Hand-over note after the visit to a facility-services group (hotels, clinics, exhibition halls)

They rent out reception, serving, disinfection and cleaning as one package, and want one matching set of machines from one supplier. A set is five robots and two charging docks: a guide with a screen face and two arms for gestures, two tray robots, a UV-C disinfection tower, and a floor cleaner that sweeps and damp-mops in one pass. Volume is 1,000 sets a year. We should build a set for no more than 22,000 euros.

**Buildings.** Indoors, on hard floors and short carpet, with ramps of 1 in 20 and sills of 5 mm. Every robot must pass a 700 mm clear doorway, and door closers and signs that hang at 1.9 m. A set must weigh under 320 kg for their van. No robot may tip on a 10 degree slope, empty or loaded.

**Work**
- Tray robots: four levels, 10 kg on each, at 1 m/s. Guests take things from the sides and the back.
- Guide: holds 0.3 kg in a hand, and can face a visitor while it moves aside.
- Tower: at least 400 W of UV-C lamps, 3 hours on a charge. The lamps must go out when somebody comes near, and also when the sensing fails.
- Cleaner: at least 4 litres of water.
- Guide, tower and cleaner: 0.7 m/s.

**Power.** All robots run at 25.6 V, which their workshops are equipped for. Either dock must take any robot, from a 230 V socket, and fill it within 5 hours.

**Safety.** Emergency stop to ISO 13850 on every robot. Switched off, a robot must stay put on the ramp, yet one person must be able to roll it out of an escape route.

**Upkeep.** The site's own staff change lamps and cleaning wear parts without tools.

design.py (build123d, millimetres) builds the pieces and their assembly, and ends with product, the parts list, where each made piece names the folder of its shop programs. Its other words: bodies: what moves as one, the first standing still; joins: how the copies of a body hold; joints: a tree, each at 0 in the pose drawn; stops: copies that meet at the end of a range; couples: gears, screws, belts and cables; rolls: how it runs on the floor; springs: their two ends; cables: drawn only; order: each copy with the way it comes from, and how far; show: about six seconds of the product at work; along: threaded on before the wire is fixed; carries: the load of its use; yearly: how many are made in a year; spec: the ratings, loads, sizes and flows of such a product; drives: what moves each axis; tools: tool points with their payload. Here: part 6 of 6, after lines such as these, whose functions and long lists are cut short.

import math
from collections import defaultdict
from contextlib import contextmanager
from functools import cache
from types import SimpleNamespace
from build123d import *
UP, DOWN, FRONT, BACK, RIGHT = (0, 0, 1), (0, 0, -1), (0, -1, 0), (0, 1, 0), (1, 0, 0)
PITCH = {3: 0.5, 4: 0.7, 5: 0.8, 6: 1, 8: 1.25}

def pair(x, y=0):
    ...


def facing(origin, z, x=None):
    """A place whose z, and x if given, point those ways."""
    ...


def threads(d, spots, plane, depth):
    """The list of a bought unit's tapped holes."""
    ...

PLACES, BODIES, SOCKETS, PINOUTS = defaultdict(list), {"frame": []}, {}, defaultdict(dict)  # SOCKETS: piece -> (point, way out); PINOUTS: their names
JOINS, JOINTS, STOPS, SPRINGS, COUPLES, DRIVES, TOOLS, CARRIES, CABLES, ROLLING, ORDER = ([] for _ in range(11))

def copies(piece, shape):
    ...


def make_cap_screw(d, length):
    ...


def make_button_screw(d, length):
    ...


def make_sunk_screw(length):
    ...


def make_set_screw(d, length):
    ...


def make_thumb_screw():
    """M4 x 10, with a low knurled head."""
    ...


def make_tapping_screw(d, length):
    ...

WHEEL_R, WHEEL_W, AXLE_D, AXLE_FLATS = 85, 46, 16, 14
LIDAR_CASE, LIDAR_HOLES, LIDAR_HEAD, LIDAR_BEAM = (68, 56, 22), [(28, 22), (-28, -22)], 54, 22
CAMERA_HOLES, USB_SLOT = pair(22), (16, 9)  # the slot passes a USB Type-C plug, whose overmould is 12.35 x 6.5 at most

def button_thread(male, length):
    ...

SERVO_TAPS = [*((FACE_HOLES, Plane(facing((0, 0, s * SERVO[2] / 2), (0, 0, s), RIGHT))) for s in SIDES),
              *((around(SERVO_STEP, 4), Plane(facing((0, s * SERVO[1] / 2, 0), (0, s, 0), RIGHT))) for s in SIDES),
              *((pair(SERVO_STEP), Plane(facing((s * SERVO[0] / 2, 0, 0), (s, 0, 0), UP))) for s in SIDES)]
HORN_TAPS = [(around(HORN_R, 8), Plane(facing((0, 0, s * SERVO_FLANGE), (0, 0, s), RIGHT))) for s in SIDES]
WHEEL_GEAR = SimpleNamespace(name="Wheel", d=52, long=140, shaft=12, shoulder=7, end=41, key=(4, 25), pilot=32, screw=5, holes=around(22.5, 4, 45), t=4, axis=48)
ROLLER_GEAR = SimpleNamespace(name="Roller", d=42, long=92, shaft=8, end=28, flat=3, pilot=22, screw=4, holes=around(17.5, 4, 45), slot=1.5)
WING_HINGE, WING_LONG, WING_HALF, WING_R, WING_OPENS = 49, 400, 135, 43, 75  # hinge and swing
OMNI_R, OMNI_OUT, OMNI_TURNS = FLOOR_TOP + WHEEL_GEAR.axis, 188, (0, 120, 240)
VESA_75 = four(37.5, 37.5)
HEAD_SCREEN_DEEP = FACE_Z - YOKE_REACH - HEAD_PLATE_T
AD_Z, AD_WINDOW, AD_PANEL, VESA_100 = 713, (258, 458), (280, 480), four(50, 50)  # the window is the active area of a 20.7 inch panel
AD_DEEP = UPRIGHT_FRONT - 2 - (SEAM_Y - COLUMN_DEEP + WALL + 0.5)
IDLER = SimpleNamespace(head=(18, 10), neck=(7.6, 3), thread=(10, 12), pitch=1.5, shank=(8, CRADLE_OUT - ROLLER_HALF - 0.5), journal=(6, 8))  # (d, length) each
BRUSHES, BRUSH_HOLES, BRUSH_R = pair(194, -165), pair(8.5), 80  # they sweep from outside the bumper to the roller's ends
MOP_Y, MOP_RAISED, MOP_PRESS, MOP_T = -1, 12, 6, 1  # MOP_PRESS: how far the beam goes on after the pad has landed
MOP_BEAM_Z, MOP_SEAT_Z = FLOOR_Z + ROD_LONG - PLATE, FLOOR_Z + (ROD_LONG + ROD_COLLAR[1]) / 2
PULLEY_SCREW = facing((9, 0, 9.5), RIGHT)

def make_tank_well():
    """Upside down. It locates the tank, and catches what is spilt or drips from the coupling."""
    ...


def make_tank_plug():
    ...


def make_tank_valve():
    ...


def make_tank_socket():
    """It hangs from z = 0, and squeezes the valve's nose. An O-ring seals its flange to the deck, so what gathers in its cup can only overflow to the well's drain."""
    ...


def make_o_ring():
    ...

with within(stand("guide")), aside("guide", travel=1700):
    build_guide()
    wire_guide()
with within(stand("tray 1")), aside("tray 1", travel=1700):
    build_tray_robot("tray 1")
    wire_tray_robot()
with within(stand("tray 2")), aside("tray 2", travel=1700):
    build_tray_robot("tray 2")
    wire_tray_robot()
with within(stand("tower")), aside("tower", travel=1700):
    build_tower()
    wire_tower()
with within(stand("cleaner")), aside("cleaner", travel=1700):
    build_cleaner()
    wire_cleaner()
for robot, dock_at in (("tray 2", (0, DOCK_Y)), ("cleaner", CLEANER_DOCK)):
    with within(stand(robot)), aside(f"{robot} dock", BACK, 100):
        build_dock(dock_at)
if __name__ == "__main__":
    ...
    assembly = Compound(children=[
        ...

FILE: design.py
        *copies("Tank well", make_tank_well()),  # Tank well
        *copies("Tank plug", make_tank_plug()),  # Tank plug
        *copies("Tank valve", make_tank_valve()),  # Tank valve
        *copies("Tank socket", make_tank_socket()),  # Tank socket
        *copies("O-ring", make_o_ring()),  # O-ring
        *copies("Button screw M3x6", make_button_screw(3, 6)),  # Button screw M3x6
        *copies("Button screw M3x8", make_button_screw(3, 8)),  # Button screw M3x8
        *copies("Button screw M3x10", make_button_screw(3, 10)),  # Button screw M3x10
        *copies("Button screw M3x12", make_button_screw(3, 12)),  # Button screw M3x12
        *copies("Button screw M3x16", make_button_screw(3, 16)),  # Button screw M3x16
        *copies("Button screw M3x20", make_button_screw(3, 20)),  # Button screw M3x20
        *copies("Button screw M4x6", make_button_screw(4, 6)),  # Button screw M4x6
        *copies("Button screw M4x8", make_button_screw(4, 8)),  # Button screw M4x8
        *copies("Button screw M4x10", make_button_screw(4, 10)),  # Button screw M4x10
        *copies("Button screw M4x12", make_button_screw(4, 12)),  # Button screw M4x12
        *copies("Button screw M4x14", make_button_screw(4, 14)),  # Button screw M4x14
        *copies("Button screw M4x20", make_button_screw(4, 20)),  # Button screw M4x20
        *copies("Button screw M5x8", make_button_screw(5, 8)),  # Button screw M5x8
        *copies("Button screw M5x10", make_button_screw(5, 10)),  # Button screw M5x10
        *copies("Button screw M5x12", make_button_screw(5, 12)),  # Button screw M5x12
        *copies("Button screw M6x16", make_button_screw(6, 16)),  # Button screw M6x16
        *copies("Button screw M6x20", make_button_screw(6, 20)),  # Button screw M6x20
        *copies("Cap screw M4x30", make_cap_screw(4, 30)),  # Cap screw M4x30
        *copies("Cap screw M6x40", make_cap_screw(6, 40)),  # Cap screw M6x40
        *copies("Cap screw M8x20", make_cap_screw(8, 20)),  # Cap screw M8x20
        *copies("Sunk screw M4x12", make_sunk_screw(12)),  # Sunk screw M4x12
        *copies("Thumb screw M4x10", make_thumb_screw()),  # Thumb screw M4x10
        *copies("Set screw M4x6", make_set_screw(4, 6)),  # Set screw M4x6
        *copies("Tapping screw 4.2x13", make_tapping_screw(4.2, 13)),  # Tapping screw 4.2x13
    ])


def made(folder, material, finish):
    return {"folder": folder, "material": material, "finish": finish}


def arms(**angles):
    return {f"guide {side} {axis}": angle for side in ("left", "right") for axis, angle in angles.items()}


def sweeping(seconds):
    return {"cleaner roller motor": 720 * seconds, "cleaner left brush": -540 * seconds, "cleaner right brush": 540 * seconds}


def mopping(down):
    return {"cleaner mop lift": -down * (MOP_RAISED + MOP_PRESS), "cleaner mop float": down * MOP_PRESS}


def covers(angle):
    return {"tower left cover": angle, "tower right cover": angle}


PIR = "passive infrared wall detector 5 V in aluminium housing, flat lens, 110 degrees wide, 0 to 60 down, 6 m, relay contact that is closed only while it has power and sees nobody"
RUN = 300
OMNI_TURN, HUB_TURN = round(math.degrees(RUN * math.sin(math.radians(120)) / OMNI_R)), round(math.degrees(RUN / WHEEL_R))
DRIVING = {"roll": RUN, "guide wheel 2": OMNI_TURN, "guide wheel 3": -OMNI_TURN, "tray 2 left wheel": HUB_TURN, "tray 2 right wheel": HUB_TURN}

product = {
    "name": "Commercial service robot lineup",
    "yearly": 1000,
    "pieces": {
        "Swing arm": made("swing_arm", "aluminium 6061-T6", "aluminium"),
        "Axle cap": made("axle_cap", "aluminium 6061-T6", "aluminium"),
        "Pivot channel": made("pivot_channel", "aluminium 6061-T6", "aluminium"),
        "Pivot pin": made("pivot_pin", "free-cutting steel 11SMnPb30", "zinc steel"),
        "Spring seat": made("spring_seat", "aluminium 6061-T6", "aluminium"),
        "Wheel spring": made("wheel_spring", "spring steel", "blackened steel"),
        "Light wheel spring": made("light_wheel_spring", "spring steel", "blackened steel"),
        "Caster bridge": made("caster_bridge", "mild steel S235", "black paint"),
        "Wide caster bridge": made("wide_caster_bridge", "mild steel S235", "black paint"),
        "Caster outrigger": made("caster_outrigger", "mild steel S235", "black paint"),
        "Base board": made("base_board", "FR4", "green plastic"),
        "Battery clamp": made("battery_clamp", "steel DC01", "zinc steel"),
        "Yoke": made("yoke", "structural steel S355", "white paint"),
        "Wheel bracket": made("wheel_bracket", "mild steel S235", "zinc steel"),
        "Base ring": made("base_ring", "ABS", "white plastic"),
        "Sensor band": made("sensor_band", "aluminium 5052-H32", "#b4b4be paint"),
        "Tower floor": made("tower_floor", "mild steel S235", "black paint"),
        "Tower post": made("tower_post", "aluminium 6061-T6", "aluminium"),
        "Mast post": made("mast_post", "aluminium 6061-T6", "aluminium"),
        "Tower deck": made("tower_deck", "mild steel S235", "zinc steel"),
        "Ballast shelf": made("ballast_shelf", "steel DC01", "zinc steel"),
        "Tower bowl": made("tower_bowl", "ABS", "black plastic"),
        "Slit ring": made("slit_ring", "acrylic", "black plastic"),
        "Tower hood": made("tower_hood", "ASA", "#e6e6ea plastic"),
        "Tower bay": made("tower_bay", "ABS", "black plastic"),
        "Top deck": made("top_deck", "mild steel S235", "zinc steel"),
        "Tower column": made("tower_column", "aluminium 6063-T6", "polished aluminium"),
        "Deck cover": made("deck_cover", "aluminium 5052-H32", "#3c4046 paint"),
        "Guard ring": made("guard_ring", "stainless steel 304", "stainless steel"),
        "Ring stay": made("ring_stay", "stainless steel 304", "stainless steel"),
        "Top plate": made("top_plate", "aluminium 5052-H32", "aluminium"),
        "Tower cap": made("tower_cap", "ASA", "#e6e6ea plastic"),
        "Side cover": made("side_cover", "ASA", "#e6e6ea plastic"),
        "Lamp window": made("lamp_window", "acrylic", "#4a4048 plastic"),
        "Wing bracket": made("wing_bracket", "mild steel S235", "zinc steel"),
        "Reflector": made("reflector", "aluminium 5052-H32", "polished aluminium"),
        "Guide floor": made("guide_floor", "mild steel S235", "black paint"),
        "Guide post": made("guide_post", "aluminium 6061-T6", "aluminium"),
        "Guide bowl": made("guide_bowl", "ABS", "black plastic"),
        "Guide deck": made("guide_deck", "mild steel S235", "zinc steel"),
        "Spine": made("spine", "aluminium 6063-T6", "aluminium"),
        "Skirt bracket": made("skirt_bracket", "mild steel S235", "zinc steel"),
        "Lidar window": made("lidar_window", "acrylic", "#5a68b8 plastic"),
        "Skirt": made("skirt", "ABS", "white plastic"),
        "Battery hatch": made("battery_hatch", "ABS", "white plastic"),
        "Hatch bracket": made("hatch_bracket", "mild steel S235", "zinc steel"),
        "Guide bay": made("guide_bay", "ABS", "black plastic"),
        "Belt": made("belt", "ABS", "chrome"),
        "Waist": made("waist", "ABS", "#6c7896 plastic"),
        "Globe front": made("globe_front", "ABS", "white plastic"),
        "Face bezel": made("face_bezel", "ABS", "#c4c4cc plastic"),
        "Globe rear": made("globe_rear", "ABS", "white plastic"),
        "Crown": made("crown", "ABS", "#b9bcc6 plastic"),
        "Crossbeam": made("crossbeam", "structural steel S355", "zinc steel"),
        "Neck bracket": made("neck_bracket", "mild steel S235", "zinc steel"),
        "Head plate": made("head_plate", "aluminium 5052-H32", "aluminium"),
        "Head shell": made("head_shell", "ABS", "#c4c4cc plastic"),
        "Face panel": made("face_panel", "acrylic", "black plastic"),
        "Shoulder ring": made("shoulder_ring", "ABS", "black plastic"),
        "Shoulder cap": made("shoulder_cap", "ABS", "white plastic"),
        "Saddle": made("saddle", "structural steel S355", "zinc steel"),
        "Upper arm plate": made("upper_arm_plate", "aluminium 5052-H32", "white paint"),
        "Forearm plate": made("forearm_plate", "aluminium 5052-H32", "aluminium"),
        "Joint cover": made("joint_cover", "ABS", "white plastic"),
        "Upper arm cover": made("upper_arm_cover", "ABS", "white plastic"),
        "Forearm cover": made("forearm_cover", "ABS", "white plastic"),
        "Wrist hub": made("wrist_hub", "aluminium 6061-T6", "aluminium"),
        "Hand": made("hand", "ABS", "white plastic"),
        "Tray floor": made("tray_floor", "mild steel S235", "black paint"),
        "Tray post": made("tray_post", "aluminium 6061-T6", "aluminium"),
        "Tray deck": made("tray_deck", "mild steel S235", "zinc steel"),
        "Camera bracket": made("camera_bracket", "steel DC01", "zinc steel"),
        "Upright": made("upright", "aluminium 6063-T6", "black paint"),
        "Tray base": made("tray_base", "ABS", "white plastic"),
        "Slot liner": made("slot_liner", "ABS", "black plastic"),
        "Deck shell": made("deck_shell", "ABS", "white plastic"),
        "Deck mat": made("deck_mat", "rubber", "#7c828c rubber"),
        "Display mount": made("display_mount", "steel DC01", "zinc steel"),
        "Column front": made("column_front", "ABS", "white plastic"),
        "Column rear": made("column_rear", "ABS", "#a3a8b2 plastic"),
        "Tray bracket": made("tray_bracket", "steel DC01", "#c9cad0 paint"),
        "Tray": made("tray", "ABS", "#dcdde2 plastic"),
        "Head bracket": made("head_bracket", "mild steel S235", "white paint"),
        "Head rear": made("head_rear", "ABS", "white plastic"),
        "Head front": made("head_front", "ABS", "white plastic"),
        "Head glass": made("head_glass", "acrylic", "black plastic"),
        "Dock plate": made("dock_plate", "mild steel S235", "black paint"),
        "Dock post": made("dock_post", "aluminium 6061-T6", "aluminium"),
        "Dock shell": made("dock_shell", "ABS V0", "white plastic"),
        "Cleaner floor": made("cleaner_floor", "mild steel S235", "black paint"),
        "Cleaner post": made("cleaner_post", "aluminium 6061-T6", "aluminium"),
        "Middle post": made("middle_post", "aluminium 6061-T6", "aluminium"),
        "Upper post": made("upper_post", "aluminium 6061-T6", "aluminium"),
        "Lower deck": made("lower_deck", "aluminium 5052-H32", "aluminium"),
        "Upper deck": made("upper_deck", "aluminium 5052-H32", "aluminium"),
        "Brush cradle": made("brush_cradle", "mild steel S235", "zinc steel"),
        "Cradle bracket": made("cradle_bracket", "mild steel S235", "zinc steel"),
        "Drive spindle": made("drive_spindle", "stainless steel 303", "stainless steel"),
        "Idler pin": made("idler_pin", "stainless steel 303", "stainless steel"),
        "Brush frame": made("brush_frame", "aluminium 5052-H32", "aluminium"),
        "Suction lip": made("suction_lip", "TPE", "black rubber"),
        "Brush hood": made("brush_hood", "ABS", "black plastic"),
        "Duct": made("duct", "PVC", "grey plastic"),
        "Mop plate": made("mop_plate", "stainless steel 430", "stainless steel"),
        "Mop carrier": made("mop_carrier", "aluminium 5052-H32", "aluminium"),
        "Mop rod": made("mop_rod", "stainless steel 304", "stainless steel"),
        "Mop spring": made("mop_spring", "spring steel", "blackened steel"),
        "Mop beam": made("mop_beam", "aluminium 5052-H32", "aluminium"),
        "Cleaner skirt": made("cleaner_skirt", "ABS", "white plastic"),
        "Hub cap": made("hub_cap", "ABS", "#d8862a plastic"),
        "Lidar collar": made("lidar_collar", "acrylic", "black plastic"),
        "Slot pillar": made("slot_pillar", "ABS", "white plastic"),
        "Body front": made("body_front", "ABS", "white plastic"),
        "Service hatch": made("service_hatch", "ABS", "white plastic"),
        "Top collar": made("top_collar", "ABS", "black plastic"),
        "Top shell": made("top_shell", "ABS", "white plastic"),
        "Side panel": made("side_panel", "acrylic", "#3a4034 plastic"),
        "Front window": made("front_window", "acrylic", "#d9700f plastic"),
        "Glow ring": made("glow_ring", "acrylic", "#f6b4cf plastic"),
        "Lid": made("lid", "ABS", "#ecebe6 plastic"),
        "Dust bin": made("dust_bin", "PP", "#9aa0a6 plastic"),
        "Bin lid": made("bin_lid", "ABS", "#c9ced4 plastic"),
        "Lid seal": made("lid_seal", "foam", "black rubber"),
        "Water tank": made("water_tank", "HDPE", "#dfe8ee plastic"),
        "Tank well": made("tank_well", "ABS", "#9aa0a6 plastic"),
        "Clinch nut": {"bought": "CLINCH M4"},
        "Washer": {"bought": "ISO7089 M4"},
        "End washer": {"bought": "shaft end washer 4.3 x 16 x 2", "finish": "zinc steel", "grams": 3},
        "Dowel": {"bought": "ISO2338 3x10"},
        "Lock nut": {"bought": "ISO4032 M8"},
        "Hub stator": {"bought": "hub motor 6.5 inch 24 V 200 W with encoder, and spring parking brake 8 Nm with hand release", "finish": "steel", "grams": 2050},
        "Hub rotor": {"bought": "hub motor 6.5 inch 24 V 200 W with encoder, and spring parking brake 8 Nm with hand release", "finish": "black rubber", "grams": 1400},
        "E-clip": {"bought": "DIN6799 8"},
        "Pivot bush": {"bought": "flanged polymer bush 10 x 12 x 9", "finish": "dark grey plastic", "grams": 1},
        "Spring stud": {"bought": "shoulder screw ISO 7379 10 x 120, M8", "finish": "blackened steel", "grams": 88, "threads": [{"male": True, "d": 8, "pitch": PITCH[8], "from": [0, 0, 0], "to": [0, 0, -13]}]},
        "Buffer": {"bought": "rubber buffer ring 24 x 10 x 8", "finish": "black rubber", "grams": 4, "material": "rubber"},
        "Caster plate": {"bought": "swivel caster 50 mm, 60 kg, polyurethane", "finish": "zinc steel", "grams": 90},
        "Caster fork": {"bought": "swivel caster 50 mm, 60 kg, polyurethane", "finish": "blackened steel", "grams": 110},
        "Caster wheel": {"bought": "swivel caster 50 mm, 60 kg, polyurethane", "finish": "dark grey rubber", "grams": 60},
        "Motor driver": {"bought": "brushless servo driver 24 V, 3 x 15 A (30 A peak), RS-485, brake outputs 1 A with a release input for a second supply, protected auxiliary outlets", "finish": "blue paint", "grams": 430},
        "Computer": {"bought": "embedded computer 12 V 30 W with Wi-Fi and inertial unit", "finish": "dark grey paint", "grams": 650},
        "Contactor": {"bought": "DC contactor 60 A, coil 24 V", "finish": "black plastic", "grams": 220},
        "Converter": {"bought": "DC converter 24 V to 12 V 10 A", "finish": "aluminium", "grams": 160},
        "Fuse holder": {"bought": "fuse block with three-stud negative bus 100 A, MIDI fuse 50 A, self-resetting blade breakers 10 A and 3 A", "finish": "red plastic", "grams": 110},
        "Board spacer": {"bought": "nylon spacer 6 x 3.2 x 7", "finish": "white plastic", "grams": 0.2},
        "Battery": {"bought": "LiFePO4 battery 25.6 V 25 Ah with protection board, thermistor, switch input, one-way charge port and always-live 2 A reserve outlet", "finish": "blue plastic", "grams": 5600},
        "Tray battery": {"bought": "LiFePO4 battery 25.6 V 30 Ah with protection board, thermistor, switch input, one-way charge port and always-live 2 A reserve outlet", "finish": "blue plastic", "grams": 6500},
        "Battery pad": {"bought": "self-adhesive foam pad 56 x 20 x 3", "finish": "black rubber", "grams": 0.5, "material": "foam"},
        "Lidar": {"bought": "lidar 360 degrees 25 m, 5 V 2 W", "finish": "black plastic", "grams": 190, "threads": threads(3, LIDAR_HOLES, Plane.XY, 8)},
        "Spacer": {"bought": "nylon spacer 10 x 4.2 x 10", "finish": "white plastic", "grams": 1},
        "Large bush": {"bought": "snap-in cable bush for a 40 mm hole in 5 mm plate", "finish": "black plastic", "grams": 3},
        "Small bush": {"bought": "snap-in cable bush for a 32 mm hole in 5 mm plate", "finish": "black plastic", "grams": 2},
        "Long bush": {"bought": "snap-in cable bush for a 32 mm hole in 6 mm plate", "finish": "black plastic", "grams": 2},
        "Contact block": {"bought": "charging contact block 30 A, two strips, with infrared homing receivers and data link, USB 5 V", "finish": "black plastic", "grams": 60},
        "Contact strip": {"bought": "charging contact block 30 A, two strips, with infrared homing receivers and data link, USB 5 V", "finish": "copper", "grams": 7},
        "Depth camera": {"bought": "depth camera, USB 5 V 3 W", "finish": "black plastic", "grams": 75, "threads": threads(3, CAMERA_HOLES, Plane(facing((0, 0, -20), DOWN, RIGHT)), 7)},
        "Camera": {"bought": "camera module, USB 5 V", "finish": "black plastic", "grams": 8},
        "Stop button": {"bought": "emergency stop button 22 mm, latching, 2 NC, 24 V 3 A", "finish": "red plastic", "grams": 25, "threads": button_thread(True, 16)},
        "Power button": {"bought": "low latching push button 22 mm, 24 V 3 A", "finish": "dark grey plastic", "grams": 12, "threads": button_thread(True, 12)},
        "Start button": {"bought": "low push button 22 mm, momentary, 24 V 3 A", "finish": "#d4d6d2 plastic", "grams": 12, "threads": button_thread(True, 12)},
        "Release button": {"bought": "low push button 22 mm, momentary, 2 NO, 24 V 3 A", "finish": "yellow plastic", "grams": 14, "threads": button_thread(True, 12)},
        "Button nut": {"bought": "panel nut M22 x 1", "finish": "black plastic", "grams": 1.5, "threads": button_thread(False, 5)},
        "Large servo case": {"bought": "servo actuator 24 V 6 Nm 320:1 with encoder and driver", "finish": "dark grey paint", "grams": 230, "threads": [t for tap in SERVO_TAPS for t in threads(3, *tap, 7)]},
        "Small servo case": {"bought": "servo actuator 24 V 3 Nm 200:1 with encoder and driver", "finish": "dark grey paint", "grams": 180, "threads": [t for tap in SERVO_TAPS for t in threads(3, *tap, 7)]},
        "Large servo output": {"bought": "servo actuator 24 V 6 Nm 320:1 with encoder and driver", "finish": "steel", "grams": 60, "threads": [t for tap in HORN_TAPS for t in threads(3, *tap, 4.3)]},
        "Small servo output": {"bought": "servo actuator 24 V 3 Nm 200:1 with encoder and driver", "finish": "steel", "grams": 50, "threads": [t for tap in HORN_TAPS for t in threads(3, *tap, 4.3)]},
        "Grommet": {"bought": "rubber cable bush for a 9 mm hole, 2.4 long", "finish": "black rubber", "grams": 0.15, "material": "rubber"},
        "Long grommet": {"bought": "rubber cable bush for a 9 mm hole, 5 long", "finish": "black rubber", "grams": 0.3, "material": "rubber"},
        "Wheel gearmotor": {"bought": "brushless planetary gear motor 52 mm 24 V 60 W 24:1 with encoder and spring brake 0.1 Nm, keyed shaft in two ball bearings, 450 N radial", "finish": "blackened steel", "grams": 1350, "threads": threads(5, WHEEL_GEAR.holes, Plane.XY, 10)},
        "Wheel gearmotor shaft": {"bought": "brushless planetary gear motor 52 mm 24 V 60 W 24:1 with encoder and spring brake 0.1 Nm, keyed shaft in two ball bearings, 450 N radial", "finish": "steel", "grams": 60, "threads": threads(4, [(0, 0)], Plane.XY.offset(WHEEL_GEAR.end), 10)},
        "Roller gearmotor": {"bought": "brushless planetary gear motor 42 mm 24 V 60 W 4:1", "finish": "blackened steel", "grams": 750, "threads": threads(4, ROLLER_GEAR.holes, Plane.XY, 8)},
        "Roller gearmotor shaft": {"bought": "brushless planetary gear motor 42 mm 24 V 60 W 4:1", "finish": "steel", "grams": 30},
        "Band sonar": {"bought": "ultrasonic and infrared range sensor 5 V", "finish": "#77777f plastic", "grams": 12},
        "Light strip": {"bought": "self-adhesive LED strip 24 V 3 W", "finish": "white plastic", "grams": 6},
        "Tower battery": {"bought": "LiFePO4 battery 25.6 V 100 Ah with protection board, thermistor, switch input, one-way charge port and always-live 2 A reserve outlet", "finish": "blue plastic", "grams": 21000},
        "Ballast": {"bought": "electronic ballast 24 V DC for two T8 55 W lamps, fused, isolated output", "finish": "white paint", "grams": 380},
        "Small ballast": {"bought": "electronic ballast 24 V DC for two rows of four T5 6 W lamps, fused, isolated output", "finish": "white paint", "grams": 300},
        "Tower bumper": {"bought": "pressure-sensitive safety edge 29 x 18 with 8.2 kOhm end resistor, 5 to 24 V", "finish": "black rubber", "grams": 650, "material": "rubber"},
        "Floor sensor": {"bought": "infrared time-of-flight sensor 5 V, 10 to 300 mm, 100 Hz, bus in and out, for steps and ledges", "finish": "#77777f plastic", "grams": 3},
        "Fan": {"bought": "fan 60 x 25 with finger guards, 24 V 2 W", "finish": "black plastic", "grams": 60},
        "Lamp holder": {"bought": "G13 snap-in fixed lamp holder, 250 V 2 A", "finish": "white plastic", "grams": 10},
        "Plunger holder": {"bought": "G13 snap-in plunger lamp holder, 35 mm travel, 250 V 2 A", "finish": "white plastic", "grams": 38},
        "Main lamp": {"bought": "UV-C lamp T8 55 W 253.7 nm, G13", "finish": "clear", "grams": 150, "material": "glass"},
        "Lamp cap": {"bought": "UV-C lamp T8 55 W 253.7 nm, G13", "finish": "white plastic", "grams": 10},
        "Top camera": {"bought": "wide depth camera, USB 5 V 3 W", "finish": "black plastic", "grams": 110, "threads": threads(3, CAMERA_HOLES, Plane.XY, 8)},
        "Person detector": {"bought": PIR, "finish": "#a9aca8 paint", "grams": 45, "threads": button_thread(True, 12)},
        "Detector lens": {"bought": PIR, "finish": "#e8e8e4 plastic", "grams": 0.4},
        "Aerial": {"bought": "Wi-Fi stub aerial 14 x 28 with coaxial socket", "finish": "#2c3034 plastic", "grams": 6},
        "Air probe": {"bought": "temperature and humidity probe, USB 5 V", "finish": "#45404e plastic", "grams": 6},
        "Small lamp holder": {"bought": "G5 snap-in lamp holder, 250 V 2 A", "finish": "white plastic", "grams": 5},
        "Base lamp": {"bought": "UV-C lamp T5 6 W 253.7 nm, G5", "finish": "clear", "grams": 25, "material": "glass"},
        "Omni wheel": {"bought": "double omni wheel 152 mm with hub, 12 mm bore and 4 mm keyway", "finish": "dark grey plastic", "grams": 620},
        "Speaker": {"bought": "loudspeaker module 28 mm with grille, 5 V 3 W", "finish": "grey plastic", "grams": 14},
        "Chin camera": {"bought": "camera with microphones, USB 5 V", "finish": "black plastic", "grams": 9},
        "Face display": {"bought": "touch display 11.6 inch 12 V, 268 x 158, VESA 75", "finish": "#14203c plastic", "grams": 520, "threads": threads(4, VESA_75, Plane(facing((0, 0, -HEAD_SCREEN_DEEP), DOWN, RIGHT)), 8)},
        "Sonar": {"bought": "ultrasonic range sensor 5 V", "finish": "black plastic", "grams": 10},
        "White sonar": {"bought": "ultrasonic range sensor 5 V, white", "finish": "#dedfdc plastic", "grams": 10},
        "Tray bumper": {"bought": "pressure-sensitive safety edge 16 x 8 with 8.2 kOhm end resistor, 5 to 24 V", "finish": "black rubber", "grams": 160, "material": "rubber"},
        "Advertising display": {"bought": "display 20.7 inch 12 V 20 W, 480 x 280, VESA 100", "finish": "#3f3f8c plastic", "grams": 2400, "threads": threads(4, VESA_100, Plane(facing((0, 0, -AD_DEEP), DOWN, RIGHT)), 8)},
        "Head display": {"bought": "touch display 10.1 inch 16:10 12 V, 229 x 149", "finish": "#15171c plastic", "grams": 330},
        "Speaker bar": {"bought": "loudspeaker and microphone bar 5 V 3 W", "finish": "black plastic", "grams": 25},
        "Service socket": {"bought": "panel USB service socket with dust cap, 10 mm", "finish": "dark grey plastic", "grams": 4},
        "Dock foot": {"bought": "self-adhesive rubber foot 20 x 13", "finish": "black rubber", "grams": 4, "material": "rubber"},
        "Short sleeve": {"bought": "compression limiter for M6, 2.5 long", "finish": "zinc steel", "grams": 0.6},
        "Charger": {"bought": "battery charger 230 V to 29.2 V 25 A with fan, enable input, current set over a data link, and 5 V standby outlet, enclosed, isolated and short-circuit proof", "finish": "black paint", "grams": 1600},
        "Charging head": {"bought": "docking head 30 A: two strips sprung 3 mm, a switch that closes when both are pressed, infrared beacon and data link", "finish": "black plastic", "grams": 120},
        "Charging strip": {"bought": "docking head 30 A: two strips sprung 3 mm, a switch that closes when both are pressed, infrared beacon and data link", "finish": "copper", "grams": 6},
        "Earth tag": {"bought": "ring terminal M4 with serrated eye", "finish": "zinc steel", "grams": 1},
        "Mains inlet": {"bought": "snap-in IEC C14 inlet with fuse, 250 V 5 A", "finish": "black plastic", "grams": 14},
        "Roller brush": {"bought": "roller brush 80 x 228 with 12 mm hexagon socket and a sealed 6 mm ball bearing", "finish": "#c8702a plastic", "grams": 320},
        "Cradle bush": {"bought": "flanged polymer bush 6 x 8 x 4", "finish": "dark grey plastic", "grams": 0.3},
        "Cradle pin": {"bought": "shoulder screw 6 x 5, M5", "finish": "blackened steel", "grams": 5, "threads": [{"male": True, "d": 5, "pitch": PITCH[5], "from": [0, 0, 0], "to": [0, 0, -6]}]},
        "Spindle bearing": {"bought": "flanged housing with two sealed ball bearings 688, 8 mm bore", "finish": "aluminium", "grams": 26},
        "Spindle bearing ring": {"bought": "flanged housing with two sealed ball bearings 688, 8 mm bore", "finish": "steel", "grams": 6},
        "Idler nut": {"bought": "self-clinching nut M10 for a 14 mm hole in 3 mm sheet", "finish": "zinc steel", "grams": 10, "threads": [{"male": False, "d": IDLER.thread[0], "pitch": IDLER.pitch, "from": [0, 0, 7.5], "to": [0, 0, -2.2]}]},
        "Pulley": {"bought": "toothed pulley HTD 5M, 16 teeth, 8 mm bore", "finish": "aluminium", "grams": 18, "threads": threads(4, [(0, 0)], Plane(PULLEY_SCREW), 5)},
        "Toothed belt": {"bought": "toothed belt HTD 300-5M-9", "finish": "black rubber", "grams": 11, "material": "rubber"},
        "Brush motor": {"bought": "gear motor 25 mm 24 V 8 W 40:1, 4 mm D-shaft with snap groove", "finish": "steel", "grams": 95, "threads": threads(3, BRUSH_HOLES, Plane(facing((0, 0, 0), DOWN, RIGHT)), 6)},
        "Brush motor shaft": {"bought": "gear motor 25 mm 24 V 8 W 40:1, 4 mm D-shaft with snap groove", "finish": "steel", "grams": 5},
        "Side brush": {"bought": "side brush 160 mm, three tufts, push-on hub with snap ring for a 4 mm D-shaft", "finish": "#b5b8c2 plastic", "grams": 18},
        "Mop pad": {"bought": "microfibre mop pad 330 x 56 x 5 with hook-and-loop back", "finish": "#7fa7c9 fabric", "grams": 20, "material": "felt"},
        "Magnet": {"bought": "MAGNET 20x4"},
        "Linear bush": {"bought": "dry-running plain linear bush 8 mm with polymer liner, pilot and oval flange, size LMHP8", "finish": "aluminium", "grams": 14},
        "Lift case": {"bought": "linear servo actuator 24 V 10 W, 150 N, stroke 18, self-locking screw, with driver", "finish": "dark grey paint", "grams": 150},
        "Lift rod": {"bought": "linear servo actuator 24 V 10 W, 150 N, stroke 18, self-locking screw, with driver", "finish": "steel", "grams": 25, "threads": threads(4, [(0, 0)], Plane.XY.offset(MOP_BEAM_Z), 10)},
        "Hose barb": {"bought": "hose barb for 4 mm bore, 5 mm spigot", "finish": "white plastic", "grams": 0.5},
        "Blower": {"bought": "brushless suction blower 24 V 120 W with inlet guard", "finish": "dark grey plastic", "grams": 480},
        "Pump": {"bought": "peristaltic water pump 24 V 5 W 100 ml/min", "finish": "black plastic", "grams": 180},
        "Cleaner bumper": {"bought": "pressure-sensitive safety edge 14 x 3 with 8.2 kOhm end resistor, 5 to 24 V", "finish": "black rubber", "grams": 120, "material": "rubber"},
        "Sleeve": {"bought": "compression limiter for M6, 3 long", "finish": "zinc steel", "grams": 0.7},
        "Lid handle": {"bought": "bow handle 160 mm centres", "finish": "#a9aca6 plastic", "grams": 40, "threads": threads(4, pair(80), Plane(facing((0, 0, 0), DOWN, RIGHT)), 6)},
        "Grip": {"bought": "bow handle 96 mm centres, 32 high, counterbored", "finish": "blue plastic", "grams": 22},
        "Bin latch": {"bought": "over-centre draw latch, 400 N, two holes 14 apart", "finish": "stainless steel", "grams": 24},
        "Well nut": {"bought": "rubber well nut M4 for an 8 mm hole", "finish": "black rubber", "grams": 1.5, "material": "rubber", "threads": threads(4, [(0, 0)], Plane.XY.offset(1), 15)},
        "Filter": {"bought": "pleated filter cartridge 70 x 147", "finish": "white paper", "grams": 45},
        "Cuff": {"bought": "closed-cell foam sleeve 40 x 3 x 10", "finish": "black rubber", "grams": 0.5, "material": "foam"},
        "Duct seal": {"bought": "self-adhesive closed-cell foam ring 34 x 56 x 4", "finish": "black rubber", "grams": 1, "material": "foam"},
        "Tank plug": {"bought": "vented tank plug 25 mm", "finish": "blue rubber", "grams": 8, "material": "rubber"},
        "Tank valve": {"bought": "self-closing rubber tank valve for a 14 mm hole", "finish": "black rubber", "grams": 4, "material": "rubber"},
        "Tank socket": {"bought": "flanged tank socket with O-ring groove, opening pin and hose barb", "finish": "white plastic", "grams": 11},
        "O-ring": {"bought": "ORING 22x2", "material": "rubber EPDM"},
        "Button screw M3x6": {"bought": "ISO7380 M3x6"},
        "Button screw M3x8": {"bought": "ISO7380 M3x8"},
        "Button screw M3x10": {"bought": "ISO7380 M3x10"},
        "Button screw M3x12": {"bought": "ISO7380 M3x12"},
        "Button screw M3x16": {"bought": "ISO7380 M3x16"},
        "Button screw M3x20": {"bought": "ISO7380 M3x20"},
        "Button screw M4x6": {"bought": "ISO7380 M4x6"},
        "Button screw M4x8": {"bought": "ISO7380 M4x8"},
        "Button screw M4x10": {"bought": "ISO7380 M4x10"},
        "Button screw M4x12": {"bought": "ISO7380 M4x12"},
        "Button screw M4x14": {"bought": "ISO7380 M4x14"},
        "Button screw M4x20": {"bought": "ISO7380 M4x20"},
        "Button screw M5x8": {"bought": "ISO7380 M5x8"},
        "Button screw M5x10": {"bought": "ISO7380 M5x10"},
        "Button screw M5x12": {"bought": "ISO7380 M5x12"},
        "Button screw M6x16": {"bought": "ISO7380 M6x16"},
        "Button screw M6x20": {"bought": "ISO7380 M6x20"},
        "Cap screw M4x30": {"bought": "ISO4762 M4x30"},
        "Cap screw M6x40": {"bought": "ISO4762 M6x40"},
        "Cap screw M8x20": {"bought": "ISO4762 M8x20"},
        "Sunk screw M4x12": {"bought": "ISO10642 M4x12"},
        "Thumb screw M4x10": {"bought": "low knurled thumb screw M4 x 10, head 16 x 3.5, with a light locking patch", "finish": "zinc steel", "grams": 6, "threads": [{"male": True, "d": 4, "pitch": PITCH[4], "from": [0, 0, 0], "to": [0, 0, -10]}]},
        "Set screw M4x6": {"bought": "ISO4026 M4x6"},
        "Tapping screw 4.2x13": {"bought": "TAPPING 4.2x13"},
    },
    # The five robots and the two docks are separate machines on one floor; their chassis share the body "frame"
    "bodies": BODIES,
    "joins": JOINS,
    "joints": JOINTS,
    "stops": STOPS,
    "springs": SPRINGS,
    "couples": COUPLES,
    "drives": DRIVES,
    "tools": TOOLS,
    "carries": CARRIES,
    "rolls": {"along": FRONT, "wheels": [[joint, tyre] for robot, joint, tyre in ROLLING if robot != "tray 2"]},
    # Rails of each robot; cables other than the red and black singles hold both poles and their signal cores.
    #   25.6 V battery rail: battery (25 Ah, tray robots 30, tower 100), 6 mm2 singles, fuse block with negative bus: a 50 A fuse for drives and lamps,
    #     self-resetting breakers of 10 A for the converter and 3 A for the board.
    #     Battery, motor driver and the tower's ballasts each have a stud on that bus.
    #     The power button works the battery's switch input. The contact strips charge it through its one-way port, so they are dead to the touch.
    #   25.6 V reserve, 2 A: the battery's own fused outlet, live with the robot off, on the last 5% that the load port can't draw.
    #     While the release button is held it feeds the brake coils (1 A at most) through the driver's "brake release" input, which also frees the phases, and the robot rolls by hand.
    #   25.6 V drive rail, 45 A: behind the contactor. Its coil is on the board's "coil" plug, in series with the stop button on "stop", so the button cuts all drives.
    #     So does the safety edge on "bumper", when it is pressed or its lead is cut.
    #     Motor driver, 3 x 15 A (30 A peak), RS-485 from "bus": hub motors (8 A, 21 A peak), the guide's wheel motors and the roller motor (2.5 A, 7 A peak);
    #     phases, brake coil (0.5 A, the guide's 0.25 A), Hall sensors and encoder share one cable. Without power the driver shorts the phases, and the spring brakes close.
    #     Its protected outlets pass rail and bus on to the servos (1 A each, 2.5 A peak, own drivers and encoders, chained), the mop's actuator (0.5 A) and the blower (5 A).
    #   25.6 V lamp rail, 20 A (tower): from the fuse block through a second contactor, whose coil is on "lamps" and dead behind the stop button, and back to the negative bus;
    #     four ballasts feed two main lamps each, the small one the base lamps.
    #     The four person detectors' closed contacts form one loop on "switch". When it opens, a latch on the board drops this contactor until the operator starts again.
    #   12 V rail, 10 A: converter, for the computer (2.5 A) and the advertising display (1.7 A). The computer feeds the touch displays, and by USB lidars, cameras,
    #     speakers, the contact block's homing receivers, the air probe and the service socket; the tower's aerials are on its coaxial sockets.
    #   5 V rail, 1 A: regulator on the base board, for its controller and buzzer, the sonars and floor sensors ("sonar"), the safety edge, and the person detectors or the cleaner's start button ("switch").
    #     A floor sensor that loses the floor, or falls silent, stops the drives. Over floor that their cameras have not seen, all robots creep at 0.3 m/s, from which tower and cleaner stop within 40.
    #   Board outputs, 25.6 V 1 A each: tower: fan; tray robot: light strip; cleaner: two side brushes, pump, light strip. A shunt senses each brush's current, and a stalled one is switched off.
    #   Dock, for all four types: 230 V inlet with fuse, charger 29.2 V 25 A, charging head. The head's switch enables the charger only while both strips are pressed.
    #     Each robot asks for its current over the infrared link: the tower 25 A, which fills it in 4.3 h, the others 12 A.
    #     The beacon is on the charger's 5 V outlet. The steel base and the charger's case are earthed.
    "cables": CABLES,
    "order": ORDER,
    "show": [
        {"move": {**DRIVING, **sweeping(1.8), **mopping(True)}, "seconds": 1.8},
        {"move": {**arms(pitch=75, roll=20, elbow=60), "guide head": 15, **covers(WING_OPENS), **sweeping(3.2)}, "seconds": 1.4},
        {"light": True, "move": {**arms(pitch=130, roll=30, twist=45, elbow=30, wrist=80), "guide head": -12, **sweeping(4.4)}, "seconds": 1.2},
        {"move": {**arms(pitch=0, roll=0, twist=0, elbow=0, wrist=0), "guide head": 0, **covers(0), **sweeping(6), **mopping(False)}, "seconds": 1.6},
    ],
    "spec": {"size": [None, None, 1650], "grams": 283000, "volts": 25.6},
}
